**Background**

A builder of solar trackers needs a slewing drive: a turntable bearing and its reduction gear in one unit. It stands on a steel post and turns the panel head about a vertical axis. The drive makes short moves all day and holds still between them. Crews fit it in the field.

**Goals**

- Turn the head without end stops, both ways, at up to 1 rpm and against 5.5 kN m.
- Stay put with the motor unpowered.
- Survive a gust at rest that twists the head with 30 kN m, and still drive afterwards.
- Survive a gust from another direction that tilts the head with 25 kN m. The head weighs 50 kN in both cases; the two gusts do not act together.
- Let the head swing freely by no more than 0.2 degrees.
- Need no more than yearly greasing.
- Cost under 1,000 US dollars to make, at 1,500 a year.

**Constraints**

- Post: M16 bolts of class 10.9 from below, on a 175 mm circle with sixteen even places. One place may stay empty.
- Head: flange 300 mm across, with sixteen M16 bolts of class 10.9 on a 270 mm circle.
- A cable bundle 110 mm across passes up the middle.
- Motor: 340 N m, SAE J744 A two-bolt flange (pilot 82.55 mm, M12 bolts 106.4 mm apart), 25 mm shaft with an 8 mm key, reaching 60 mm from the flange face.
- Post face to head face: 90 mm at most. Plan size without motor: 460 x 370 mm at most.
- Mass: 45 kg at most, for two people to lift.
- Outdoors, −15 to +60 °C. A skirt on the head keeps off direct rain, but blown rain and dust get in.

## Design

## What the gusts do to a small gear

The drive's daily work is light; the gusts size it. The gear's flanks meet 152 mm from the slewing axis, so the twisting gust pushes with 30 kN m / 0.152 m = 197 kN. Driving against 5.5 kN m takes only 36 kN. The 197 kN must pass from the teeth through the reducer's bearings and housing to the post.

The bolt circles leave little room. M16 threads on the 175 and 270 mm circles leave 31.5 mm of radius between them for the ball row. The gear has to lie outside the 270 mm circle.

## Turning and holding with one gear

| Choice | Taken | Weighed against it | Why the other loses |
|---|---|---|---|
| Reduction | one worm, single start | pinion with a reducer and brake | more stages to pay for, with a brake either way |
| Starts | one | two | doubles the lead angle to about 10°, and the load can turn the worm; even with a brake, driving at 46% efficiency (friction 0.18) takes 5,500 / (31 x 0.46) = 386 N m, and the motor gives 340 |
| Worm form | hourglass | straight cylinder | fewer teeth share the 197 kN |
| Worms | one | two, on opposite sides | 2 x 251 = 502 mm in plan; 460 allowed |
| Bearing | one four-point ball row | two ball rows | about 25 mm taller: 101 mm; 90 allowed |
| Gear cover | open teeth under the skirt | closed case | more iron and another large seal |

The worm lies beside the ring, level with the balls. That gives 76 mm from post to head. The gear is on the outer ring, so the middle stays free for cables.

Sixty-two teeth of module 5 put the roots at a radius of 148.2 mm, 5.2 mm outside the M16 threads. Sixty teeth would leave 0.2 mm.

At the contact radius the worm advances 15.4 mm a turn on a 27 mm radius: atan(15.4 / (2π x 27)) = 5.2°. It holds while friction exceeds tan 5.2° x cos 20° = 0.085. With friction at 0.18, and a little more lost in the bearings, the efficiency is about 31%, so driving takes 5,500 / (62 x 0.31) = 286 N m of the motor's 340.

## A worm that wraps round the ring

The crest grows from 59 mm at the waist to 66 mm at the ends, and five or six teeth share the load. The waist's root is 44 mm thick with 3 mm fillets. The ring's tips are hollowed from 322 to 310 mm across, which leaves 2 mm over that root. The tooth gaps run straight through at a slant of 4.5°, so an ordinary hob cuts them. The price is contact only near the middle of the tooth width.

## Catching 197 kN at either end

Each end of the worm has a needle bearing for side load and a roller thrust bearing, because the gust may push either way. Flank pressure gives 197 x tan 20° = 72 kN of side load. The thrust acts 27 mm off the worm's axis, across bearings 213 mm apart. The worse needle bearing carries 72/2 + 197 x 27/213 = 61 kN, against a static rating of 110. The thrust bearing is rated at 255 kN.

The thrust passes through a shim into the cap, then into four M12 screws of class 12.9: 49 kN each before prying, against a proof load of 82. The prying has still to be worked out, with the wider caps described below. The shims centre the waist on the ring and take out end play.

## One row of balls between two bolt circles

Thirty 20 mm balls run on a 222 mm circle. The grooves leave 4.7 mm to the inner threads and 5.2 mm to the outer ones. Each groove is two arcs of 10.4 mm radius, so one row takes weight, tilt and side load.

- Tilt with weight: 5 x 25 / (0.222 x 30 x 0.707) + 50 / (30 x 0.707) = 29 kN on the worst ball.
- Twist with weight: 5 x 210 / (30 x 2 x 0.707) + 2.4 = 27 kN. The 210 kN combines thrust and side load.
- Limit: 5 x 16 x 20² N = 32 kN, by the ISO 76 factor for this groove.

Balls and spacers enter through a radial hole in the inner ring. A pinned plug closes it, with its groove 0.3 mm clear of the balls.

## Pieces and processes at 1,500 a year

| Piece | Material | Process | What it asks of the shape |
|---|---|---|---|
| Housing | ductile iron | sand cast with one core, milled, painted | 1.5° draft; both bearing seats bored in one holding |
| Gear ring | 42CrMo4 | rolled ring turned, hobbed, induction hardened, raceway ground | output face inside the tooth roots, for hob run-out |
| Inner ring | 42CrMo4 | rolled ring turned, drilled, induction hardened, ground | metal between threads and raceway |
| Worm | 31CrMoV9 | turned, thread cut with a toothed cutter, nitrided, ground | run-out at both thread ends |
| Motor adapter, end cap | cast 42CrMo4 | sand cast from one pattern, with a loose plate on it for the thicker adapter; turned | concentric steps |
| Plug | 42CrMo4 | turned, end grooved | close fit in its hole |
| Spacers | acetal | injection moulded | draft both ways from the middle |
| Lip seals | nitrile rubber | moulded | a parting clear of the lip's edge |

The cost aim decides the open teeth, the through-hobbed gaps, the sand castings and the shared cap pattern. Balls, bearings, shaft seals, O-rings, shims, dowels, screws and grease nipples are bought.

## Keeping grease in and rain out

Lip seals close the ball row, and shaft seals guard the worm's bearings from the mesh. Three nipples on the tube feed the thread and the two bearing sets; two more feed the balls. Two 12 mm drains let out rain that enters at the teeth.

## Order of assembly

1. Nest the two rings, feed in balls and spacers, then fit plug, pin, lip seals and raceway nipples.
2. Slide the worm into the housing. At each end fit the seal, needle bearing and thrust bearing.
3. Put shims and O-rings in the caps, and the shaft seal in the adapter. Screw on both caps.
4. Lower the rings beside the worm and move them 15 mm into mesh. Drive two dowels, which fix the 179 mm centre distance, and tighten four M8 screws.
5. Fit the tube's nipples and grease the drive.

## Check against the brief

| Target | Verdict |
|---|---|
| Full circle at 5.5 kN m, 1 rpm | Torque met at 286 of 340 N m. Heating to be tested: about 1.3 kW at 31% efficiency, so short moves only |
| Holds unpowered | Missed until the motor has a brake, which needs the buyer's word, and then to be tested. Without one the drive holds only above a friction of 0.085, and a shaking post or slicker grease can defeat that. Gusts shake this post, so the brake must be spring-applied, for up to 30,000 / 62 = 484 N m. The motor's shaft and key must be checked for that, as it drives with only 340 |
| 30 kN m twist | Missed on paper, and still to be tested: the thrust bearing may dent, the housing may yield, the stresses in worm and teeth aren't known, and the post joint can slip unless its friction shim proves itself; see below |
| 25 kN m tilt | To be tested: 29 of 32 kN, which assumes a fully hard raceway and a gust that does not peak at the plug. For one that does, the load on the balls beside the plug must be worked out |
| Free swing 0.2° | Not shown in full: (0.25 backlash + 0.11 raceway play + 0.02 end play) / 155.5 rad = 0.14° at the drawn sizes. That leaves 0.16 mm at the teeth for needle play and the tolerances of teeth and centre distance, which must be added up |
| Bolt circles, head flange | Met: fifteen post bolts; the worm clears the flange by nearly 7 mm |
| 110 mm cables | Met: 123 mm clear inside the bore's nipple |
| Motor fit | Met: the socket's floor is 67 mm from the flange face, and the shaft reaches 60; the pilot's seat is 82.6 mm wide, and the M12 threads are 106.4 mm apart |
| Height, plan | Met as drawn: 76 of 90 mm; 412 x 335 of 460 x 370 mm over nipples and screw heads. The wider tube ends must keep within that plan. Tube and caps rise 25 mm above the head face, and more once they are widened as below, so the skirt must clear them |
| 45 kg | To be checked: 37.5 kg as drawn, and the changes below may add 7.5 kg at most |
| −15 to +60 °C | To be tested, with seals and grease, and with blown rain and dust on the open teeth |
| Yearly greasing | To be tested. The head covers the sunk nipple unless its flange has a hole; the bore's nipple feeds the same balls |
| 1,000 dollars | Not costed in full, so not met yet. Ball-milling every thread would likely miss it: seven hours at about 100 dollars an hour is 700 dollars for the worm alone. The toothed cutter that does it instead has no price yet |

The twisting gust finds the weak spots:

- **Post joint.** Fifteen bolts at 110 kN and a friction of 0.15 grip 15 x 110 x 0.15 x 0.0875 = 21.7 kN m. Above that the housing can slip on the post until the bolts bear in the post's holes. So a diamond-coated friction shim comes loose in the box, and crews lay it between them. It needs a friction above 30 / (15 x 110 x 0.0875) = 0.21, still to be proved on both faces as finished.
- **Motor adapter.** With 15 mm of plate behind it, the pilot's rim would reach an estimated 800 MPa if elastic, against a yield of 650. The plate is therefore 21 mm thick. That raises the section modulus across the pilot from 4,700 to 6,500 mm³, and the rim stays at about 800 x 4,700 / 6,500 = 580 MPa. The wider thrust bearing below will change the adapter, so this must then be worked out again.
- **Housing.** It may also yield where the web meets the tube and base ring. The stress there must be worked out and iron added to suit.
- **Thrust bearing.** Its worst roller carries an estimated 1.7 times the mean, as if the bearing held 197 x 1.7 = 335 kN against its rating of 255. Its tracks may dent. As the 1.7 is an estimate, a bearing rated for at least 197 x 2 = 394 kN must replace it, in wider tube ends and caps.
- **Worm and teeth.** Side load and offset thrust bend the worm at its 44 mm root, and the 197 kN bends the ring's teeth. Both stresses must be worked out before release, fillets included, and the sections thickened if they would yield.

Two more risks stay open. The open teeth depend on the skirt. Beside the worm they could also draw fingers into a gap that narrows from 19 mm to 3, so the housing's iron fills it on each side and leaves 10 mm at most at the mouth, level with the hollow of the tips. A fingertip pressed in there or into a tooth gap can still be pinched, so crews must lock the motor off while the skirt is off. The buyer has yet to agree to that; otherwise the teeth need a guard of their own. Milling the worm's thread with a ball cutter would take an estimated seven hours, which makes the thread the main risk to the cost. A toothed cutter that turns in step with the worm cuts it instead, at a price still to be worked out.

## A gust still stronger than the drive

The model that follows doesn't yet have the stronger thrust bearings, with their wider tube ends and caps, or the iron that the housing's stress may call for. Both hold up its release. So do the sums still open above, the buyer's word on locking the motor off, the proof of the friction shim, the motor's brake and the price of the thread's cutter, as the drive must cost under 1,000 dollars to make. The friction shim isn't in the model either, as it comes loose.

design.py (build123d, millimetres) builds the pieces and their assembly, and ends with product, the parts list, where each made piece names the folder of its shop programs. Its other words: bodies: what moves as one, the first standing still; joins: how the copies of a body hold; joints: a tree, each at 0 in the pose drawn; couples: gears, screws, belts and cables; order: each copy with the way it comes from, and how far; show: about six seconds of the product at work; stands: false if it is held, hung or bolted down; mounted: what a wall, door or bench holds; part_of: the larger machine; carries: the load of its use; yearly: how many are made in a year; spec: the ratings, loads, sizes and flows of such a product; aside: pushed off its place meanwhile; tolerances: datums, sizes and fits that matter, by piece.

FILE: design.py
"""Open worm slewing drive, 9-inch class: 62 to 1, 6.5 kN m, for an SAE A motor."""
import math

from build123d import *

# Main sizes
AXIS_Z = 55  # worm axis and ball row, above the base face
CENTRES = 179  # ring axis to worm axis
BORE_D = 145
BOLTS, BOLT_D, BOLT_DRILL, BOLT_DEEP = 16, 16, 14, 30  # thread depth
OUTPUT_PCD = 270
BASE_PCD, BASE_HOLE_D = 175, 17.5

# Four-point ball bearing
RACE_R, BALL_D, BALLS = 111, 20, 30
BALL_STEP = 360 / BALLS
ARC_R, RACE_PLAY, RACE_GAP = 10.4, 0.02, 2
CHANNEL_W, CHANNEL_DEEP = 3, 0.8  # grease channel between the two arcs
SPACER_D, SPACER_BORE, SPACER_L, CUP_R = 17, 10, 8, 10.15
PLUG_ANGLE, PLUG_D, PLUG_PLAY, PLUG_L, PLUG_RELIEF = 22.5, 22, 0.03, 35.5, 0.3  # away from the peaks of tilt, side load and the worm's thrust
PULL_D, PULL_DRILL, PULL_DEEP, PULL_DRILL_DEEP = 6, 5, 6, 7.5
PIN_D, PIN_L, PIN_OVER, PIN_HOLE_D = 8, 35, 0.01, 8.2  # m6 in the inner ring, with play in the plug

# Gear ring
GEAR_D, GEAR_H, TIP_W, FACE_D, FACE_W = 322, 42, 31, 315, 38  # the teeth are chamfered from their tips to their faces
THROAT_D = 310  # the tips clear the worm's root fillets
# The load's flange is no larger than THROAT_D, as worm and housing stand above the output face
OUTPUT_D, OUTPUT_CHAMFER = 296, 1  # the raised face ends inside the roots, where the hob runs out
MODULE, TEETH, PRESSURE, HELIX, SHIFT, BACKLASH = 5, 62, 20, 4.5, -0.2, 0.25
PITCH_R, TOOTH_STEP = MODULE * TEETH / 2 / math.cos(math.radians(HELIX)), 360 / TEETH
WELL_ANGLE, WELL_D, WELL_DEEP, WELL_SEAT = 101.25, 19, 10.5, 12.3  # the sunk grease nipple
WELL_DRILL_DEEP, WELL_SLANT, WELL_WAY_L = 28, 15, 14  # its way to the balls
GROOVE_Z, GROOVE_W, GROOVE_DEEP = 16.5, 2.5, 4  # for the lip seals
LIP_R, LIP_T, LIP_PRESS, FOOT_GRIP = 103.5, 1.5, 0.7, 0.3

# Inner ring
BAND_H, NECK_FILLET = 30, 1
BORE_NIPPLE_ANGLE, BORE_NIPPLE_GAP = 123.75, 0.25  # its hexagon stands clear of the curved bore
RING_SCREW_ANGLE, RING_SCREW_D, RING_SCREW_L = 56.25, 8, 45
RING_HOLE_D, RING_SINK_D, RING_SINK_DEEP = 9, 15, 8
BLIND_DEEP = 35  # drilled depth under the M16 threads
DOWEL_ANGLE, DOWEL_D, DOWEL_L, DOWEL_IN, DOWEL_DEEP = 101.25, 10, 40, 12, 14  # two fix the centre distance

# Housing
BASE_D, BASE_H = 204, 30
WEB_R, WEB_CORNER = 105.5, (143, -175)
PAD, WEB_FRONT, WEB_CHAMFER, DRAFT = 2, 34, 24, 1.5
WAIST_R, TUBE_END, FLARE_FROM, FLARE = 45, 137, 58, 24
EAR_R, EAR_H, CROWN_R = 62.5, 60, 46  # the oval of the ends and caps
GEAR_ROOM_R = 164
GUARD_Y, GUARD_W, GUARD_TOP = -97, 38, 80  # iron that fills the gap beside the worm, where the teeth would draw in fingers
WINDOW_L, WINDOW_W, WINDOW_TOP = 164, 50, 81  # where the teeth reach the worm
CORE_D, CORE_END, PASS_D, LEAD_IN = 77, 75, 68, 1  # the worm passes the shoulders of the two bearing seals
DRAIN_X, DRAIN_D = 68, 12  # let out the rain, beyond the greased thread
FEED_X, FEED_SLANT, FEED_L = 126, 30, 25  # grease enters at the thrust rollers, passes the needles and leaves under the seal
NIPPLE_X, SPOT_D, SPOT_DEEP = 106, 16, 1  # spot faces
CAP_THREAD, RING_THREAD, TAP_ROOM = 23, 16, 3.5  # depths

# Caps
ADAPTER_T, END_CAP_T = 34, 26  # the adapter keeps 21 behind the pilot, for the twisting gust
CAP_SCREW_Y, CAP_SCREW_Z, CAP_SCREW_D, CAP_SCREW_L = 47.5, 21, 12, 35
CAP_HOLE_D, CAP_SINK_D, CAP_GRIP = 13, 19, 15
PILOT_D, PILOT_DEEP, MOTOR_HOLES = 82.6, 10, 106.4  # SAE J744 A, two bolts
MOTOR_BOLT_D, MOTOR_DRILL, MOTOR_THREAD = 12, 10.2, 22  # thread depth
MOUTH_D, MOUTH_DEEP, MOUTH_CHAMFER = 48, 8, 1
SPIGOT_BORE, SPIGOT_L, SPIGOT_PLAY, BREAK = 80, 17.5, 0.04, 0.5  # the spigot also keeps the needle bearing in
ROOM_D, SEAT_PLAY, SHIM_SINK = 70, 0.2, 0.4  # round the thrust bearing, its fixed washer and its shim
CORD, GLAND_D, GLAND_W, GLAND_Z = 2.5, 76, 3.15, 2  # O-ring and its groove

# Bought parts
NEEDLE_BORE, NEEDLE_OD, NEEDLE_W, NEEDLE_D, NEEDLES = 60, 72, 25, 3.5, 36  # NK 60/25
SEAT_D = NEEDLE_OD - 0.02  # K7, at its least
THRUST_BORE, THRUST_OD, THRUST_T, WASHER_BORE, ROLLER_D, ROLLERS = 40, 68, 19, 42, 9, 14  # 81208
SHIM_BORE, SHIM_OD, SHIM_T = 50, 62, 1  # DIN 988
SEAL_D, SEAL_OD, SEAL_W, SEAL_LEAD, BEARING_SEAL_W = 38, 50, 7, 1.5, 8  # DIN 3760 shaft seals
NIPPLE_D, NIPPLE_L, NIPPLE_AF, NIPPLE_HEX = 10, 5.5, 11, 3  # DIN 71412 A, M10 x 1
NIPPLE_DRILL, NIPPLE_THREAD, GREASE_WAY_D = 9, 7.5, 4

# Hourglass worm: one start, right hand. It wraps round the ring and bears on five or six teeth
LEAD = 2 * math.pi * PITCH_R / TEETH
WORM_D, ROOT_D, WORM_END_D, NECK_D, ROOT_FILLET = 59, 44, 66, 59, 3
THREAD_TURNS, THREAD_END, NECK_END, RAMP = 8, 46, 82, 30
ROOT_EASE = 0.2  # times the square of the turns from the waist: room for the corners of the teeth
CROWNING, CONTACT_R = 0.003, 152  # times the square of the distance from that radius: keeps the load off crest and tip
EASE_FROM, FLANK_EASE = 2, 0.15  # the thread is thinned beyond so many turns, so that it takes up each tooth gently
TRACK_D, JOURNAL_D, SHOULDER_R = 59.99, 40.01, 0.8  # h5 under needles and seal, k6 in the thrust washer
NOSE_L, NOSE_DROP = 3, 1.2  # leads the shaft seal on
INPUT_END, FAR_END = 157, 137
SOCKET_D, SOCKET_DEEP, KEY_W, KEY_TOP = 25, 53, 8, 15.8  # 25 mm motor shaft, DIN 6885 key
CHIP_GROOVE_D, CHIP_GROOVE_W, CENTRE_D = 32.5, 6, 6
SEAT_X, SHOULDER = 86, 120  # where the bearing seal and the thrust bearing start

CREST_R = CENTRES - WORM_D / 2  # the thread's crest, from the ring's axis
NEEDLE_X = SEAT_X + BEARING_SEAL_W
STEP_X = NEEDLE_X + NEEDLE_W
WASHER_T = (THRUST_T - ROLLER_D) / 2
FLOOR_Z = SHOULDER + THRUST_T + SHIM_T - TUBE_END
EAR_ANGLE = math.degrees(math.asin(EAR_H / 2 / EAR_R))
CROWN_ANGLE = EAR_ANGLE + math.degrees(math.acos(CROWN_R / EAR_R))
SEAL_Z = ADAPTER_T - PILOT_DEEP - MOUTH_DEEP
TAP_DRILL = {8: 6.8, 12: 10.2}
BASE_ANGLES = [PLUG_ANGLE + 360 / BOLTS * k for k in range(1, BOLTS)]  # the plug takes the sixteenth place
RING_SCREW_ANGLES = [RING_SCREW_ANGLE + 90 * k for k in range(4)]
DOWEL_ANGLES = [DOWEL_ANGLE, DOWEL_ANGLE + 180]
CAP_SCREWS = [(y, z) for y in (-CAP_SCREW_Y, CAP_SCREW_Y) for z in (-CAP_SCREW_Z, CAP_SCREW_Z)]
NIPPLE_SEATS = [(x, -CENTRES - r + SPOT_DEEP, AXIS_Z) for x, r in ((-NIPPLE_X, EAR_R), (0, WAIST_R), (NIPPLE_X, EAR_R))]
UP = (Align.CENTER, Align.CENTER, Align.MIN)
DOWN = (Align.CENTER, Align.CENTER, Align.MAX)


def tan(angle):
    return math.tan(math.radians(angle))


def polar(r, angle):
    return r * math.cos(math.radians(angle)), r * math.sin(math.radians(angle))


def radial(r, angle, z=0):
    """A plane at that radius whose normal points to the ring's axis."""
    return Plane((*polar(r, angle), z), x_dir=(0, 0, 1), z_dir=(*polar(-1, angle), 0))


ARC_OFFSET = (ARC_R - BALL_D / 2 - RACE_PLAY) / math.sqrt(2)  # of each arc's centre, for contact at 45 degrees


def raceway(side):
    """Section of the groove in the gear ring (side 1) or the inner ring (side -1)."""
    with BuildSketch() as groove:
        with Locations((RACE_R - side * ARC_OFFSET, ARC_OFFSET)):
            Circle(ARC_R)
        with Locations((RACE_R - side * ARC_OFFSET, -ARC_OFFSET)):
            Circle(ARC_R, mode=Mode.INTERSECT)
        with Locations((RACE_R + side * CHANNEL_DEEP, 0)):
            Rectangle(BALL_D, CHANNEL_W)
    return groove.sketch


def oval():
    """Outline of the caps and of the housing's ends, long way along x."""
    with BuildSketch() as outline:
        with BuildLine():
            ear = CenterArc((0, 0), EAR_R, -EAR_ANGLE, 2 * EAR_ANGLE)
            crown = CenterArc((0, 0), CROWN_R, CROWN_ANGLE, 180 - 2 * CROWN_ANGLE)
            Line(ear @ 1, crown @ 0)
            Line(ear @ 0, polar(CROWN_R, -CROWN_ANGLE))
            add(Compound(edges()), rotation=180)
        make_face()
    return outline.sketch


def web_outline():
    """The base ring, and its two tangents that run out under the ends of the tube."""
    corner, front = Vector(WEB_CORNER), -CENTRES - WEB_FRONT
    touch = math.degrees(math.atan2(corner.Y, corner.X) + math.acos(WEB_R / corner.length))
    with BuildSketch() as outline:
        with BuildLine():
            arc = CenterArc((0, 0), WEB_R, touch, 180 - 2 * touch)
            Polyline(arc @ 0, corner, (corner.X, front), (-corner.X, front), (-corner.X, corner.Y), arc @ 1)
        make_face()
    return outline.sketch


def housing_body(stock=0):
    """Tube, web and base ring, before any hole; with stock on the faces that are milled."""
    end = TUBE_END + stock
    with BuildPart() as tube:
        with BuildSketch(Plane((0, -CENTRES, AXIS_Z), x_dir=(0, 1, 0), z_dir=(1, 0, 0))):
            add(oval())
        extrude(amount=end, both=True)
        with BuildSketch(Plane((0, -CENTRES, AXIS_Z))):
            half = [(FLARE_FROM, WAIST_R), (end + 1, WAIST_R + (end + 1 - FLARE_FROM) * tan(FLARE)), (end + 1, 0)]
            Polygon(*half, *[(-x, r) for x, r in reversed(half)], align=None)
        revolve(axis=Axis((0, -CENTRES, AXIS_Z), (1, 0, 0)), mode=Mode.INTERSECT)
    with BuildPart() as body:
        with BuildSketch(Plane.XY.offset(BASE_H - PAD)):
            add(web_outline())
        extrude(amount=-(BASE_H - 2 * PAD), taper=DRAFT)
        chamfer(body.edges().group_by(Axis.Z)[0].sort_by(Axis.Y)[0], WEB_CHAMFER)
        with BuildSketch(Plane.XY.offset(BASE_H - PAD)), Locations((0, GUARD_Y)):
            Rectangle(2 * CENTRES, GUARD_W, align=(Align.CENTER, Align.MAX))  # the gear's room leaves only its two ends
        extrude(amount=GUARD_TOP - BASE_H + PAD, taper=DRAFT)
        Box(2 * end, 4 * CENTRES, 4 * CENTRES, mode=Mode.INTERSECT)
        add(tube)
        with Locations((0, 0, BASE_H - PAD)):
            Cone(GEAR_ROOM_R, GEAR_ROOM_R + 2 * CROWN_R * tan(DRAFT), 2 * CROWN_R, align=UP, mode=Mode.SUBTRACT)
        with BuildSketch(Plane.XZ), Locations((0, BASE_H / 2)):
            Rectangle(BASE_D / 2, BASE_H + 2 * stock, align=(Align.MIN, Align.CENTER))
            Rectangle(BASE_D / 2 + PAD, BASE_H - PAD, align=(Align.MIN, Align.CENTER))
            with Locations([(BASE_D / 2 + PAD, side * BASE_H / 2) for side in (1, -1)]):
                Circle(PAD, mode=Mode.SUBTRACT)
        revolve(axis=Axis.Z)
    return body.part


def worm_room(stock=0, end=TUBE_END):
    """The inside of the tube, with stock in its seats, and its window to the gear ring."""
    with BuildPart() as room:
        with BuildSketch(Plane((0, -CENTRES, AXIS_Z))):
            seats = [(SEAT_X, PASS_D), (SEAT_X, SEAT_D), (STEP_X, SEAT_D), (STEP_X, SPIGOT_BORE), (end, SPIGOT_BORE)]
            half = [(CORE_END, CORE_D / 2), (CORE_END + (CORE_D - PASS_D) / 2 + stock, PASS_D / 2 - stock),
                    *[(x + stock, d / 2 - stock) for x, d in seats], (end + stock + 1, 0)]
            Polygon(*half, *[(-x, r) for x, r in reversed(half)], align=None)
        revolve(axis=Axis((0, -CENTRES, AXIS_Z), (1, 0, 0)))
        with BuildSketch(Plane((0, WINDOW_W / 2 - CENTRES, BASE_H - PAD))):
            RectangleRounded(WINDOW_L, WINDOW_W, 3)
        extrude(amount=WINDOW_TOP - BASE_H + PAD, taper=DRAFT)
    return room.part


def feed_way(side):
    """Where the drilling from a spigot's bore to its nipple starts, and its direction."""
    inward, out = polar(1, FEED_SLANT)
    return Plane((side * FEED_X, -CENTRES - SPIGOT_BORE / 2, AXIS_Z), z_dir=(-side * inward, -out, 0)).offset(-GREASE_WAY_D)


def make_housing():
    with BuildPart() as housing:
        add(housing_body())
        add(worm_room(), mode=Mode.SUBTRACT)
        with Locations((0, 0, BASE_H)):
            Hole(BORE_D / 2)
            with Locations([polar(BASE_PCD / 2, a) for a in BASE_ANGLES]):
                Hole(BASE_HOLE_D / 2)
            with Locations([polar(BASE_PCD / 2, a) for a in RING_SCREW_ANGLES]):
                CounterBoreHole(TAP_DRILL[RING_SCREW_D] / 2, RING_SCREW_D / 2, RING_THREAD)
            with Locations([polar(BASE_PCD / 2, a) for a in DOWEL_ANGLES]):
                Hole(DOWEL_D / 2)
        for side in (1, -1):
            with Locations((side * DRAIN_X, -CENTRES)):
                Cylinder(DRAIN_D / 2, AXIS_Z, align=UP, mode=Mode.SUBTRACT)
            with Locations(feed_way(side)):
                Cylinder(GREASE_WAY_D / 2, FEED_L, align=UP, mode=Mode.SUBTRACT)
            with Locations(Plane((side * TUBE_END, -CENTRES, AXIS_Z), x_dir=(0, 1, 0), z_dir=(side, 0, 0))):
                for x, d in ((TUBE_END, SPIGOT_BORE), (STEP_X, SEAT_D)):
                    with Locations((0, 0, x - TUBE_END)):
                        Cone(d / 2, d / 2 + LEAD_IN, LEAD_IN / tan(30), align=DOWN, mode=Mode.SUBTRACT)
                with Locations(CAP_SCREWS):
                    CounterBoreHole(TAP_DRILL[CAP_SCREW_D] / 2, CAP_SCREW_D / 2, CAP_THREAD, CAP_THREAD + TAP_ROOM)
        with Locations([Plane(seat, x_dir=(1, 0, 0), z_dir=(0, -1, 0)) for seat in NIPPLE_SEATS]):
            Cylinder(SPOT_D / 2, 2 * SPOT_DEEP, align=UP, mode=Mode.SUBTRACT)
            Cylinder(NIPPLE_D / 2, NIPPLE_THREAD, align=DOWN, mode=Mode.SUBTRACT)
            Cylinder(NIPPLE_DRILL / 2, NIPPLE_THREAD + TAP_ROOM, align=DOWN, mode=Mode.SUBTRACT)
    return housing.part


def tooth_angle(r):
    """Half of what an involute tooth spans at that radius, before the backlash comes off."""
    pressure = math.atan(tan(PRESSURE) / math.cos(math.radians(HELIX)))
    at = math.acos(PITCH_R * math.cos(pressure) / r)
    return math.degrees((LEAD / 4 + SHIFT * MODULE * math.tan(pressure)) / PITCH_R + math.tan(pressure) - pressure - math.tan(at) + at)


def tooth_gap():
    """One gap on the x axis. It is hobbed through the face at the worm's lead angle, and only the tips curve round the worm"""
    root, out = PITCH_R + (SHIFT - 1.25) * MODULE, GEAR_D / 2 + 1
    half = TOOTH_STEP / 2 + math.degrees(BACKLASH / 2 / PITCH_R)
    radii = [root + (out - root) * k / 4 for k in range(5)]
    with BuildSketch() as gap:
        with BuildLine():
            left, right = (Spline([polar(r, side * (half - tooth_angle(r))) for r in radii]) for side in (1, -1))
            Line(left @ 0, right @ 0)
            Line(left @ 1, right @ 1)
        make_face()
        fillet(vertices().group_by(Axis.X)[0], 0.38 * MODULE)
    return Solid.make_loft([Pos(0, 0, z) * Rot(0, 0, math.degrees(z * tan(HELIX) / PITCH_R)) * gap.wire() for z in (-GEAR_H / 2, GEAR_H / 2)])


def well_way():
    """Where the drilling from the gear ring's raceway to the sunk nipple starts, and its direction."""
    out, down = polar(1, WELL_SLANT)
    return Plane((*polar(RACE_R + BALL_D / 2 - 1, WELL_ANGLE), 0), z_dir=(*polar(out, WELL_ANGLE), -down))


def make_gear_ring():
    bore, top = RACE_R + RACE_GAP / 2, GEAR_H / 2
    with BuildPart() as ring:
        with BuildSketch(Plane.XZ):
            with BuildLine():
                Polyline((GEAR_D / 2, TIP_W / 2), (FACE_D / 2, FACE_W / 2), (OUTPUT_D / 2, FACE_W / 2), (OUTPUT_D / 2, top - OUTPUT_CHAMFER),
                         (OUTPUT_D / 2 - OUTPUT_CHAMFER, top), (bore + BREAK, top), (bore, top - BREAK), (bore, 0))
                mirror(about=Plane.XZ)
                ThreePointArc((GEAR_D / 2, TIP_W / 2), (THROAT_D / 2, 0), (GEAR_D / 2, -TIP_W / 2))
            make_face()
            add(raceway(1), mode=Mode.SUBTRACT)
            with Locations((bore, 0)), GridLocations(0, 2 * GROOVE_Z + GROOVE_W, 1, 2):
                Rectangle(2 * GROOVE_DEEP, GROOVE_W, mode=Mode.SUBTRACT)
        revolve(axis=Axis.Z)
        with PolarLocations(0, TEETH, 270):
            add(tooth_gap(), mode=Mode.SUBTRACT)
        with Locations((0, 0, top)):
            with PolarLocations(OUTPUT_PCD / 2, BOLTS):
                CounterBoreHole(BOLT_DRILL / 2, BOLT_D / 2, BOLT_DEEP, GEAR_H)
            with Locations(polar(OUTPUT_PCD / 2, WELL_ANGLE)):
                CounterBoreHole(NIPPLE_DRILL / 2, NIPPLE_D / 2, WELL_SEAT + NIPPLE_THREAD, WELL_DRILL_DEEP)
                Hole(WELL_D / 2, WELL_DEEP)
                with Locations((0, 0, -WELL_DEEP)):
                    Cone(0, WELL_D / 2, WELL_D / 2 / tan(59), align=DOWN, mode=Mode.SUBTRACT)
        with Locations(well_way()):
            Cylinder(GREASE_WAY_D / 2, WELL_WAY_L, align=UP, mode=Mode.SUBTRACT)
    return ring.part


def make_inner_ring():
    bore, out, top, bottom = BORE_D / 2, RACE_R - RACE_GAP / 2, BAND_H / 2, BASE_H - AXIS_Z
    with BuildPart() as ring:
        with BuildSketch(Plane.XZ):
            Polygon((bore, bottom), (BASE_D / 2, bottom), (BASE_D / 2, -top), (out, -top), (out, top), (bore, top), align=None)
            root = vertices().sort_by_distance((BASE_D / 2, -top))[0]
            chamfer([v for v in vertices() if v != root], BREAK)
            fillet(vertices().sort_by_distance(root)[0], NECK_FILLET)
            add(raceway(-1), mode=Mode.SUBTRACT)
        revolve(axis=Axis.Z)
        with Locations([(*polar(BASE_PCD / 2, a), top) for a in RING_SCREW_ANGLES]):
            CounterBoreHole(RING_HOLE_D / 2, RING_SINK_D / 2, RING_SINK_DEEP)
        with Locations([(*polar(BASE_PCD / 2, a), bottom) for a in BASE_ANGLES]):
            Cylinder(BOLT_D / 2, BOLT_DEEP, align=UP, mode=Mode.SUBTRACT)
            Cylinder(BOLT_DRILL / 2, BLIND_DEEP, align=UP, mode=Mode.SUBTRACT)
        with Locations([(*polar(BASE_PCD / 2, a), bottom) for a in DOWEL_ANGLES]):
            Cylinder(DOWEL_D / 2, DOWEL_DEEP, align=UP, mode=Mode.SUBTRACT)
        with Locations((*polar(BASE_PCD / 2, PLUG_ANGLE), 0)):
            Cylinder(PIN_D / 2, -bottom, align=DOWN, mode=Mode.SUBTRACT)
        with Locations(radial(bore - 1, PLUG_ANGLE)):
            Cylinder(PLUG_D / 2, RACE_R - bore + 1, align=DOWN, mode=Mode.SUBTRACT)
        with Locations(radial(bore, BORE_NIPPLE_ANGLE)):
            Cylinder(NIPPLE_D / 2, 2 * NIPPLE_THREAD, mode=Mode.SUBTRACT)
            Cylinder(NIPPLE_DRILL / 2, NIPPLE_THREAD + TAP_ROOM, align=DOWN, mode=Mode.SUBTRACT)
            Cylinder(GREASE_WAY_D / 2, RACE_R - bore, align=DOWN, mode=Mode.SUBTRACT)
    return ring.part


def make_plug():
    """Closes the filling hole. Its groove lies a little below the raceway, so that it takes no load."""
    with BuildPart() as plug:
        Cylinder((PLUG_D - PLUG_PLAY) / 2, PLUG_L, align=UP)
        chamfer(plug.edges().filter_by(GeomType.CIRCLE), BREAK)
        with Locations((0, 0, -BORE_D / 2)):
            Torus(RACE_R - PLUG_RELIEF, BALL_D / 2, rotation=(90, 0, 0), mode=Mode.SUBTRACT)
        with Locations((0, 0, (BASE_PCD - BORE_D) / 2)):
            Cylinder(PIN_HOLE_D / 2, PLUG_D, rotation=(90, 0, 0), mode=Mode.SUBTRACT)
        Cylinder(PULL_DRILL / 2, PULL_DRILL_DEEP, align=UP, mode=Mode.SUBTRACT)
        Cylinder(PULL_D / 2, PULL_DEEP, align=UP, mode=Mode.SUBTRACT)
    return plug.part


def make_spacer():
    taper = SPACER_L / 2 * tan(DRAFT)
    ball = RACE_R * polar(1, BALL_STEP / 2)[1]
    with BuildPart() as spacer:
        with BuildSketch(Plane.XZ):
            Polygon((SPACER_BORE / 2, 0), (SPACER_D / 2, 0), (SPACER_D / 2 - taper, SPACER_L / 2), (SPACER_BORE / 2 + taper, SPACER_L / 2), align=None)
            with Locations((0, ball)):
                Circle(CUP_R, mode=Mode.SUBTRACT)
            mirror(about=Plane.XZ)
        revolve(axis=Axis.Z)
    return spacer.part


def make_lip_seal():
    """Its foot is gripped in the gear ring's groove, and its lip presses on the inner ring."""
    heel, knee = RACE_R + RACE_GAP / 2 + GROOVE_DEEP + FOOT_GRIP, RACE_R - RACE_GAP / 2
    low, high, tip = GROOVE_Z - FOOT_GRIP, GROOVE_Z + GROOVE_W + FOOT_GRIP, BAND_H / 2 - LIP_PRESS
    with BuildPart() as seal:
        with BuildSketch(Plane.XZ):
            Polygon((heel, low), (heel, high), (knee, high), (LIP_R, tip + LIP_T), (LIP_R, tip), (LIP_R + LIP_T, tip), (knee, low), align=None)
        revolve(axis=Axis.Z)
    return seal.part


def worm_flank(turns, side, r):
    """Where a tooth's flank passes at radius r of the ring, so many turns from the waist, as (radius of the worm, distance along it)."""
    eased = CROWNING * (r - CONTACT_R) ** 2 + FLANK_EASE * max(side * turns - EASE_FROM, 0) ** 2
    across, along = polar(r, turns * TOOTH_STEP + side * (tooth_angle(r) + math.degrees(eased / r)))
    return CENTRES - across, along


def thread_section(turns):
    """The groove's section in a plane through the worm's axis."""
    root, over = CENTRES - ROOT_D / 2 + ROOT_EASE * turns ** 2, CREST_R - BREAK
    with BuildSketch() as groove:
        with BuildLine():
            left, right = (Spline([worm_flank(turns, side, root + (over - root) * k / 3) for k in range(4)]) for side in (1, -1))
            Line(left @ 0, right @ 0)
            Line(left @ 1, right @ 1)
        make_face()
        fillet(vertices().sort_by(Axis.X)[:2], ROOT_FILLET)
    return groove.wire()


def half_turn(start):
    return Solid.make_loft([Rot(0, 0, 360 * turns - 90) * Rot(90, 0, 0) * thread_section(turns) for turns in (start + k / 20 for k in range(11))])


def worm_outline(end):
    """Half of the turned shaft, from the waist's arc to that end, as (radius, distance from the middle)."""
    nose = [(SEAL_D / 2, end - NOSE_L), (SEAL_D / 2 - NOSE_DROP, end)] if end == INPUT_END else []
    return [(WORM_END_D / 2, math.sqrt(CREST_R ** 2 - (CENTRES - WORM_END_D / 2) ** 2)), (WORM_END_D / 2, THREAD_END),
            (NECK_D / 2, THREAD_END + (WORM_END_D - NECK_D) / 2 / tan(RAMP)), (NECK_D / 2, NECK_END), (TRACK_D / 2, NECK_END + SEAL_LEAD),
            (TRACK_D / 2, SHOULDER - SEAL_LEAD), (TRACK_D / 2 - BREAK, SHOULDER), (JOURNAL_D / 2, SHOULDER),
            (JOURNAL_D / 2, FAR_END - NOSE_L), (SEAL_D / 2, FAR_END), *nose]


def make_worm():
    near, far = worm_outline(INPUT_END), [(r, -z) for r, z in worm_outline(FAR_END)]
    grooves = [half_turn(k / 2) for k in range(-THREAD_TURNS, THREAD_TURNS)]
    with BuildPart() as worm:
        with BuildSketch(Plane.XZ):
            with BuildLine():
                Polyline(*near, (0, INPUT_END), (0, -FAR_END), *reversed(far))
                ThreePointArc(far[0], (WORM_D / 2, 0), near[0])
            make_face()
            fillet([v for v in vertices() if math.dist((v.X, abs(v.Y)), (JOURNAL_D / 2, SHOULDER)) < 0.01], SHOULDER_R)
        revolve(axis=Axis.Z)
        for groove in grooves:
            add(groove, mode=Mode.SUBTRACT)
        with Locations((0, 0, INPUT_END)):
            CounterSinkHole(SOCKET_D / 2, SOCKET_D / 2 + LEAD_IN, SOCKET_DEEP, 90)
            Box(KEY_TOP, KEY_W, SOCKET_DEEP, align=(Align.MIN, Align.CENTER, Align.MAX), mode=Mode.SUBTRACT)
        with Locations((0, 0, INPUT_END - SOCKET_DEEP)):
            Cylinder(CHIP_GROOVE_D / 2, CHIP_GROOVE_W, align=UP, mode=Mode.SUBTRACT)
        with Locations((0, 0, -FAR_END)):
            Cone(CENTRE_D / 2, 0, CENTRE_D / 2 / tan(30), align=UP, mode=Mode.SUBTRACT)
    return worm.part


def cap_room():
    """The steps inside both caps, as (diameter, height of the floor): round the rollers, the fixed washer and the shim."""
    return [(ROOM_D, FLOOR_Z - SHIM_T - WASHER_T + BREAK), (THRUST_OD + SEAT_PLAY, FLOOR_Z - SHIM_SINK), (SHIM_OD + SEAT_PLAY, FLOOR_Z)]


def cap_body(thickness):
    """What both caps share: oval plate, hollow spigot with its O-ring groove and grease holes, four screw holes."""
    with BuildPart() as cap:
        Cylinder((SPIGOT_BORE - SPIGOT_PLAY) / 2, SPIGOT_L, align=DOWN)
        chamfer(cap.edges().group_by(Axis.Z)[0], BREAK)
        with Locations((0, 0, -GLAND_Z)):
            Cylinder(SPIGOT_BORE / 2, GLAND_W, align=DOWN, mode=Mode.SUBTRACT)
            Cylinder(GLAND_D / 2, GLAND_W, align=DOWN)
        extrude(oval(), amount=thickness, dir=(0, 0, 1))
        for d, z in cap_room():
            with Locations((0, 0, z)):
                Cylinder(d / 2, z + SPIGOT_L, align=DOWN, mode=Mode.SUBTRACT)
        with Locations((0, 0, FEED_X - TUBE_END)):
            Cylinder(GREASE_WAY_D / 2, SPIGOT_BORE, rotation=(0, 90, 0), mode=Mode.SUBTRACT)
        with Locations([(x, y, thickness) for x, y in CAP_SCREWS]):
            CounterBoreHole(CAP_HOLE_D / 2, CAP_SINK_D / 2, thickness - CAP_GRIP)
    return cap.part


def make_motor_adapter():
    with BuildPart() as adapter:
        add(cap_body(ADAPTER_T))
        with Locations((0, 0, SEAL_Z)):
            Cylinder(SEAL_OD / 2, SEAL_Z + SPIGOT_L, align=DOWN, mode=Mode.SUBTRACT)
        with Locations((0, 0, FLOOR_Z)):
            Cone(SEAL_OD / 2 + BREAK, SEAL_OD / 2, SEAL_LEAD, align=UP, mode=Mode.SUBTRACT)
        with Locations((0, 0, ADAPTER_T)):
            CounterBoreHole(MOUTH_D / 2, PILOT_D / 2, PILOT_DEEP)
            chamfer(adapter.edges(Select.LAST).group_by(Axis.Z)[-1], BREAK)
            with Locations((0, 0, -PILOT_DEEP)):
                Cone(MOUTH_D / 2, MOUTH_D / 2 + MOUTH_CHAMFER, MOUTH_CHAMFER, align=DOWN, mode=Mode.SUBTRACT)
            with GridLocations(MOTOR_HOLES, 0, 2, 1):
                CounterBoreHole(MOTOR_DRILL / 2, MOTOR_BOLT_D / 2, MOTOR_THREAD)
    return adapter.part


def make_end_cap():
    return cap_body(END_CAP_T)  # closed outer face


def make_ball():
    with BuildPart() as ball:
        Sphere(BALL_D / 2)
    return ball.part


def make_screw(d, length, head, key):
    with BuildPart() as screw:
        Cylinder(head / 2, d, align=UP)
        Cylinder(d / 2, length, align=DOWN)
        chamfer(screw.edges().group_by(Axis.Z)[0] + screw.edges().group_by(Axis.Z)[-1], 0.6)
        with BuildSketch(Plane.XY.offset(d)):
            RegularPolygon(key / 2, 6, major_radius=False)
        extrude(amount=-0.55 * d, mode=Mode.SUBTRACT)
    return screw.part


def make_pin(d, length, thread):
    with BuildPart() as pin:
        Cylinder((d + PIN_OVER) / 2, length, align=UP)
        chamfer(pin.edges().filter_by(GeomType.CIRCLE), 0.8)
        Cylinder(thread / 2, d, align=UP, mode=Mode.SUBTRACT)  # to draw it out
    return pin.part


def make_nipple():
    with BuildPart() as nipple:
        Cylinder(NIPPLE_D / 2, NIPPLE_L, align=DOWN)
        chamfer(nipple.edges().group_by(Axis.Z)[0], 0.6)
        with BuildSketch():
            RegularPolygon(NIPPLE_AF / 2, 6, major_radius=False, rotation=30)
        extrude(amount=NIPPLE_HEX)
        with BuildSketch(Plane.XZ), Locations((0, NIPPLE_HEX)):
            Polygon((0, 0), (3, 0), (2.45, 1.4), (2.45, 2.8), (3.25, 3.8), (3.25, 4.9), (1.6, 7.5), (1, 7.5), (1, 7), (0, 7), align=None)
        revolve(axis=Axis.Z)
        with Locations((0, 0, NIPPLE_HEX)):
            Cylinder(1.25, NIPPLE_L + NIPPLE_HEX, align=DOWN, mode=Mode.SUBTRACT)
    return nipple.part


def make_needle_ring():
    with BuildPart() as ring:
        Cylinder(NEEDLE_OD / 2, NEEDLE_W)
        chamfer(ring.edges().filter_by(GeomType.CIRCLE), BREAK)
        Cylinder(NEEDLE_BORE / 2 + NEEDLE_D, NEEDLE_W - 4, mode=Mode.SUBTRACT)
        Hole(NEEDLE_BORE / 2 + 1)
    return ring.part


def make_needles():
    middle = (NEEDLE_BORE + NEEDLE_D) / 2
    with BuildPart() as needles:
        Cylinder(middle + 0.8, NEEDLE_W - 4.2)
        Hole(middle - 0.8)
        with PolarLocations(middle, NEEDLES):
            Cylinder(NEEDLE_D / 2 - 0.01, NEEDLE_W - 7)
    return needles.part


def make_thrust_washer():
    with BuildPart() as washer:
        with Locations((0, 0, THRUST_T)):
            Cylinder(THRUST_OD / 2, WASHER_T, align=DOWN)
            Hole(WASHER_BORE / 2)
        fillet(washer.edges().group_by(Axis.Z)[-1], 1)
    return washer.part


def make_thrust_rollers():
    """The shaft's washer, with the cage and its rollers."""
    with BuildPart() as rollers:
        Cylinder(THRUST_OD / 2, WASHER_T, align=UP)
        Hole(THRUST_BORE / 2)
        fillet(rollers.edges().group_by(Axis.Z)[0], 1)
        with Locations((0, 0, THRUST_T / 2 - 0.02)):
            Cylinder(THRUST_OD / 2 - BREAK, 0.7 * ROLLER_D)
            Cylinder(THRUST_BORE / 2 + 0.1, 0.7 * ROLLER_D, mode=Mode.SUBTRACT)
            with PolarLocations((THRUST_BORE + THRUST_OD) / 4, ROLLERS):
                Cylinder(ROLLER_D / 2, ROLLER_D, rotation=(0, 90, 90))
    return rollers.part


def make_shim():
    with BuildPart() as shim:
        Cylinder(SHIM_OD / 2, SHIM_T, align=UP)
        Hole(SHIM_BORE / 2)
    return shim.part


def make_shaft_seal(d, outside, width, dust_lip):
    case = [(0.93, 0), (1, 0.1), (1, 0.9), (0.93, 1), (0.76, 1), (0.72, 0.95), (0.72, 0.28)]
    lip = [(0.3, 0.28), (0.25, 0.42), (0.4, 0.6), (0.36, 0.88), (0.23, 0.95), (0, 0.72), (0.21, 0.2)]
    heel = [(0, 0.1), (0, 0.04), (0.22, 0)] if dust_lip else [(0.22, 0)]
    with BuildPart() as seal:
        with BuildSketch(Plane.XZ):
            Polygon(*[((d + a * (outside - d)) / 2, b * width) for a, b in case + lip + heel], align=None)
        revolve(axis=Axis.Z)
    return seal.part


def make_o_ring():
    with BuildPart() as ring:
        Torus((GLAND_D + CORD) / 2, CORD / 2)
    return ring.part


# Balls and spacers, as degrees from the filling hole
BALL_TURNS = [BALL_STEP * k for k in range(BALLS)]
SPACER_TURNS = [turn + BALL_STEP / 2 for turn in BALL_TURNS]

if __name__ == "__main__":
    ring = Pos(0, 0, AXIS_Z)
    ends = [Plane((0, -CENTRES, AXIS_Z), x_dir=(0, 1, 0), z_dir=(side, 0, 0)).location for side in (1, -1)]
    caps = [end * Pos(0, 0, TUBE_END) for end in ends]
    radials, thrusts = ([end * Pos(0, 0, x) for end in ends] for x in (NEEDLE_X + NEEDLE_W / 2, SHOULDER))
    ball, spacer, lip_seal, nipple = make_ball(), make_spacer(), make_lip_seal(), make_nipple()
    needle_ring, needles, thrust_washer, thrust_rollers = make_needle_ring(), make_needles(), make_thrust_washer(), make_thrust_rollers()
    bearing_seal, shaft_seal = make_shaft_seal(NEEDLE_BORE, NEEDLE_OD, BEARING_SEAL_W, False), make_shaft_seal(SEAL_D, SEAL_OD, SEAL_W, True)
    shim, o_ring, dowel = make_shim(), make_o_ring(), make_pin(DOWEL_D, DOWEL_L, 6)
    cap_screw, ring_screw = make_screw(CAP_SCREW_D, CAP_SCREW_L, 18, 10), make_screw(RING_SCREW_D, RING_SCREW_L, 13, 6)
    assembly = Compound(children=[
        Location() * make_housing(),  # Housing-1
        ring * make_inner_ring(),  # Inner ring-1
        ring * make_gear_ring(),  # Gear ring-1
        *[ring * Pos(polar(RACE_R, PLUG_ANGLE + a)) * ball for a in BALL_TURNS],  # Ball
        *[ring * Rot(0, 0, PLUG_ANGLE + a) * Pos(polar(RACE_R, BALL_STEP / 2)[0], 0) * Rot(90, 0, 0) * spacer for a in SPACER_TURNS],  # Spacer
        ring * Rot(0, 0, PLUG_ANGLE + 90) * Pos(0, -BORE_D / 2) * Rot(90, 0, 0) * make_plug(),  # Plug-1
        Pos(*polar(BASE_PCD / 2, PLUG_ANGLE), BASE_H) * make_pin(PIN_D, PIN_L, 5),  # Plug pin-1
        *[Pos(*polar(BASE_PCD / 2, a), BASE_H + DOWEL_IN - DOWEL_L) * dowel for a in DOWEL_ANGLES],  # Dowel
        *[ring * Rot(flip, 0, 0) * lip_seal for flip in (0, 180)],  # Lip seal
        *[ring * Pos(*polar(BASE_PCD / 2, a), BAND_H / 2 - RING_SINK_DEEP) * ring_screw for a in RING_SCREW_ANGLES],  # Ring screw
        ends[0] * Rot(0, 0, -90) * make_worm(),  # Worm-1
        *[end * Pos(0, 0, NEEDLE_X) * Rot(180, 0, 0) * bearing_seal for end in ends],  # Bearing seal
        *[place * needle_ring for place in radials],  # Needle bearing ring
        *[place * needles for place in radials],  # Needle bearing needles
        *[place * thrust_rollers for place in thrusts],  # Thrust bearing rollers
        *[place * thrust_washer for place in thrusts],  # Thrust bearing washer
        *[place * Pos(0, 0, THRUST_T) * shim for place in thrusts],  # Shim
        caps[0] * make_motor_adapter(),  # Motor adapter-1
        caps[1] * make_end_cap(),  # End cap-1
        caps[0] * Pos(0, 0, SEAL_Z) * Rot(180, 0, 0) * shaft_seal,  # Shaft seal-1
        *[cap * Pos(0, 0, -GLAND_Z - GLAND_W / 2) * o_ring for cap in caps],  # O-ring
        *[cap * Pos(x, y, CAP_GRIP) * cap_screw for cap in caps for x, y in CAP_SCREWS],  # Cap screw
        *[Pos(seat) * Rot(90, 0, 0) * nipple for seat in NIPPLE_SEATS],  # Grease nipple
        radial(BORE_D / 2 - BORE_NIPPLE_GAP, BORE_NIPPLE_ANGLE, AXIS_Z).location * nipple,  # Grease nipple-4
        ring * Pos(*polar(OUTPUT_PCD / 2, WELL_ANGLE), GEAR_H / 2 - WELL_SEAT) * nipple,  # Grease nipple-5
    ])


def copies(name, count, first=1):
    return [f"{name}-{k}" for k in range(first, first + count)]


def put(names, way, travel):
    return {"put": names, "from": way, "travel": travel}


def fed(name, turn):
    """Through the filling hole, then round the raceway to its place."""
    step = {"put": [name], "path": [[*polar(-70, PLUG_ANGLE), 0], [0, 0, 40]]}
    return {**step, "turn": {"at": [0, 0, AXIS_Z], "axis": [0, 0, 1], "angle": -turn}} if turn else step


ROW = sorted([*zip(copies("Ball", BALLS), BALL_TURNS), *zip(copies("Spacer", BALLS), SPACER_TURNS)], key=lambda item: -item[1])
CROWD = 2.1  # degrees that the row is pushed back on each side for the last ball; only its two spacers are listed
CROWDED = {name: list(Vector(polar(RACE_R, PLUG_ANGLE + turn + CROWD * (1 - turn / 180))) - Vector(polar(RACE_R, PLUG_ANGLE + turn))) for name, turn in (ROW[0], ROW[-2])}
NEEDLE = {"bought": "needle roller bearing NK 60/25, 60 x 72 x 25, C0 110 kN", "material": "bearing steel 100Cr6", "finish": "ground steel"}
THRUST = {"bought": "cylindrical roller thrust bearing 81208, 40 x 68 x 19, C0 255 kN", "material": "bearing steel 100Cr6", "finish": "ground steel"}

product = {
    "name": "Open worm slewing drive",
    "yearly": 1500,
    "pieces": {
        "Housing": {"folder": "housing", "material": "ductile iron", "finish": "#2f68b8 paint"},
        "Gear ring": {"folder": "gear_ring", "material": "alloy steel 42CrMo4", "finish": "#303032 paint"},
        "Inner ring": {"folder": "inner_ring", "material": "alloy steel 42CrMo4", "finish": "#303032 paint"},
        "Plug": {"folder": "plug", "material": "alloy steel 42CrMo4", "finish": "#303032 paint"},
        "Worm": {"folder": "worm", "material": "nitriding steel 31CrMoV9", "finish": "polished steel"},
        "Motor adapter": {"folder": "motor_adapter", "material": "alloy steel 42CrMo4", "finish": "#303032 paint"},
        "End cap": {"folder": "end_cap", "material": "alloy steel 42CrMo4", "finish": "#303032 paint"},
        "Spacer": {"folder": "spacer", "material": "acetal (POM)", "finish": "white plastic"},
        "Lip seal": {"folder": "lip_seal", "material": "rubber NBR", "finish": "black rubber"},
        "Ball": {"bought": f"BALL {BALL_D}"},  # in the size grade that sets the play of the ring
        "Plug pin": {"bought": f"pull dowel ISO 8735 {PIN_D} m6 x {PIN_L}", "material": "hardened steel", "finish": "ground steel", "grams": 13},
        "Dowel": {"bought": f"pull dowel ISO 8735 {DOWEL_D} m6 x {DOWEL_L}", "material": "hardened steel", "finish": "ground steel", "grams": 22},
        "Ring screw": {"bought": f"ISO4762 M{RING_SCREW_D}x{RING_SCREW_L}", "finish": "zinc steel"},  # class 8.8, with thread locker
        "Cap screw": {"bought": f"ISO4762 M{CAP_SCREW_D}x{CAP_SCREW_L}", "finish": "blackened steel"},  # class 12.9 in black zinc flake, with thread locker
        "Needle bearing ring": {**NEEDLE, "grams": 115},
        "Needle bearing needles": {**NEEDLE, "grams": 70},
        "Thrust bearing rollers": {**THRUST, "grams": 165},
        "Thrust bearing washer": {**THRUST, "grams": 85},
        # Shims of 0.5 to 1.5 are chosen to centre the worm's waist on the ring, with no end play; both are listed at the middle size
        "Shim": {"bought": "shim ring 50 x 62 x 1, steel, DIN 988", "material": "steel strip, cold rolled", "finish": "steel", "grams": 8},
        "Shaft seal": {"bought": "rotary shaft seal 38 x 50 x 7, type AS, nbr", "material": "rubber", "finish": "black rubber", "grams": 13},
        # Its lip faces the mesh: it shuts water out, and lets spent grease through
        "Bearing seal": {"bought": "rotary shaft seal 60 x 72 x 8, type A, nbr, stainless garter", "material": "rubber", "finish": "black rubber", "grams": 22},
        "O-ring": {"bought": f"ORING {GLAND_D}x{CORD}"},
        "Grease nipple": {"bought": "grease nipple M10x1, DIN 71412 A, straight", "material": "zinc steel", "finish": "zinc steel", "grams": 6,
                          "threads": [{"male": True, "d": NIPPLE_D, "pitch": 1, "from": [0, 0, -NIPPLE_L], "to": [0, 0, 0]}]},
    },
    "bodies": {
        "frame": ["Housing-1"],
        "worm": ["Worm-1", *copies("Thrust bearing rollers", 2)],
        "ring": ["Gear ring-1", *copies("Lip seal", 2), "Grease nipple-5"],
    },
    # The dowels are a light drive fit in both pieces; the lip seals are squeezed into their grooves
    "joins": [*[[name, "Worm-1", "press"] for name in copies("Thrust bearing rollers", 2)], ["Shaft seal-1", "Motor adapter-1", "press"],
              *[[name, "Housing-1", "press"] for name in copies("Bearing seal", 2) + copies("Needle bearing ring", 2) + copies("Dowel", 2)],
              ["Plug pin-1", "Inner ring-1", "press"], ["Lip seal-1", "Gear ring-1", "press"], ["Lip seal-2", "Gear ring-1", "press"]],
    "joints": [
        {"name": "input", "type": "hinge", "on": "frame", "moves": "worm", "at": [0, -CENTRES, AXIS_Z], "axis": [1, 0, 0]},
        {"name": "slew", "type": "hinge", "on": "frame", "moves": "ring", "at": [0, 0, AXIS_Z], "axis": [0, 0, 1]},
    ],
    # Friction above 0.085 holds a still load, at a lead angle of 5.3 degrees in the waist and 4.4 at the ends; gusts shake this post, so the motor needs a brake
    "couples": [{"follows": "slew", "drive": "input", "ratio": -1 / TEETH, "between": ["Gear ring-1", "Worm-1"]}],
    "order": [
        {"group": "slewing ring", "steps": [
            {"put": ["Inner ring-1"]}, put(["Gear ring-1"], [0, 0, 1], 50),
            *[fed(name, turn) for name, turn in ROW[1:-1]], fed(ROW[0][0], -BALL_STEP / 2), {**fed("Ball-1", 0), "aside": CROWDED},
            fed("Plug-1", 0), put(["Plug pin-1"], [0, 0, -1], 40),
            put(["Lip seal-1"], [0, 0, 1], 10), put(["Lip seal-2"], [0, 0, -1], 15),
            put(["Grease nipple-4"], [*polar(-1, BORE_NIPPLE_ANGLE), 0], 10), put(["Grease nipple-5"], [0, 0, 1], 20)]},
        {"group": "adapter", "steps": [{"put": ["Motor adapter-1"]}, put(["Shaft seal-1"], [-1, 0, 0], 36), put(["Shim-1", "O-ring-1"], [-1, 0, 0], 25)]},
        {"group": "cap", "steps": [{"put": ["End cap-1"]}, put(["Shim-2", "O-ring-2"], [1, 0, 0], 25)]},
        {"put": ["Housing-1"]}, put(["Worm-1"], [1, 0, 0], 280),
        *[put([f"{name}-{k}" for name in names], [way, 0, 0], 76) for k, way in ((1, 1), (2, -1))
          for names in (["Bearing seal"], ["Needle bearing ring", "Needle bearing needles"], ["Thrust bearing rollers", "Thrust bearing washer"])],
        put(["@adapter"], [1, 0, 0], 41), put(copies("Cap screw", 4), [1, 0, 0], 61),
        put(["@cap"], [-1, 0, 0], 25), put(copies("Cap screw", 4, 5), [-1, 0, 0], 55),
        {"put": ["@slewing ring"], "path": [[0, 15, 0], [0, 0, 80]]}, put(copies("Dowel", 2), [0, 0, -1], 50), put(copies("Ring screw", 4), [0, 0, 1], 60),
        put(copies("Grease nipple", 3), [0, -1, 0], 10),
    ],
    "show": [{"move": {"input": 90 * TEETH}, "seconds": 4, "steady": True}, {"move": {"input": 45 * TEETH}, "seconds": 2, "steady": True}],
    "stands": False,
    "mounted": ["Housing-1"],  # by the machine's fifteen M16 bolts, which pass through it into the inner ring
    "part_of": "solar tracker",
    "carries": [{"on": ["Gear ring-1"], "newtons": 338000}],
    "tolerances": {
        "Housing": {"features": [{"at": [*polar(BASE_PCD / 2, a), BASE_H / 2], "d": DOWEL_D, "size": "H7", "position": 0.025} for a in DOWEL_ANGLES]},
        "Inner ring": {"features": [{"at": [*polar(BASE_PCD / 2, a), BASE_H - AXIS_Z + DOWEL_IN / 2], "d": DOWEL_D, "position": 0.025} for a in DOWEL_ANGLES]},
        "Gear ring": {"datums": [[0, BOLT_D - OUTPUT_PCD / 2, GEAR_H / 2]]},
        "Worm": {"features": [{"at": [0, 0, INPUT_END - SOCKET_DEEP / 2], "d": SOCKET_D, "size": "H8", "position": 0.05}]},
        "Motor adapter": {"features": [{"at": [0, 0, ADAPTER_T - PILOT_DEEP / 2], "d": PILOT_D, "size": "H8", "position": 0.08}]},
    },
    "spec": {
        "size": [335, 412, 101], "grams": 37500, "use": "outdoor", "celsius": [-20, 80],
        "work": [{"drive": "input", "by": "motor", "out": "slew", "newtons": 6.5e6, "rated": 340e3}],  # with an EP grease on the thread, up to a friction of 0.18
        "loads": [{"joint": "slew", "newton_metres": 6500},
                  {"joint": "slew", "newton_metres": 38700},
                  {"on": "Gear ring-1", "newtons": 135000, "way": [0, 1, 0], "at": [0, 0, AXIS_Z + GEAR_H / 2]},
                  {"on": "Gear ring-1", "newtons": 33900, "way": [0, 1, 0], "at": [0, 0, AXIS_Z + 1000]}],
        "mates": [["Gear ring-1", f"PCD {OUTPUT_PCD}"], ["Inner ring-1", f"PCD {BASE_PCD}"], ["Housing-1", f"PCD {BASE_PCD}"], ["Motor adapter-1", f"holes {MOTOR_HOLES}"]],
    },
}
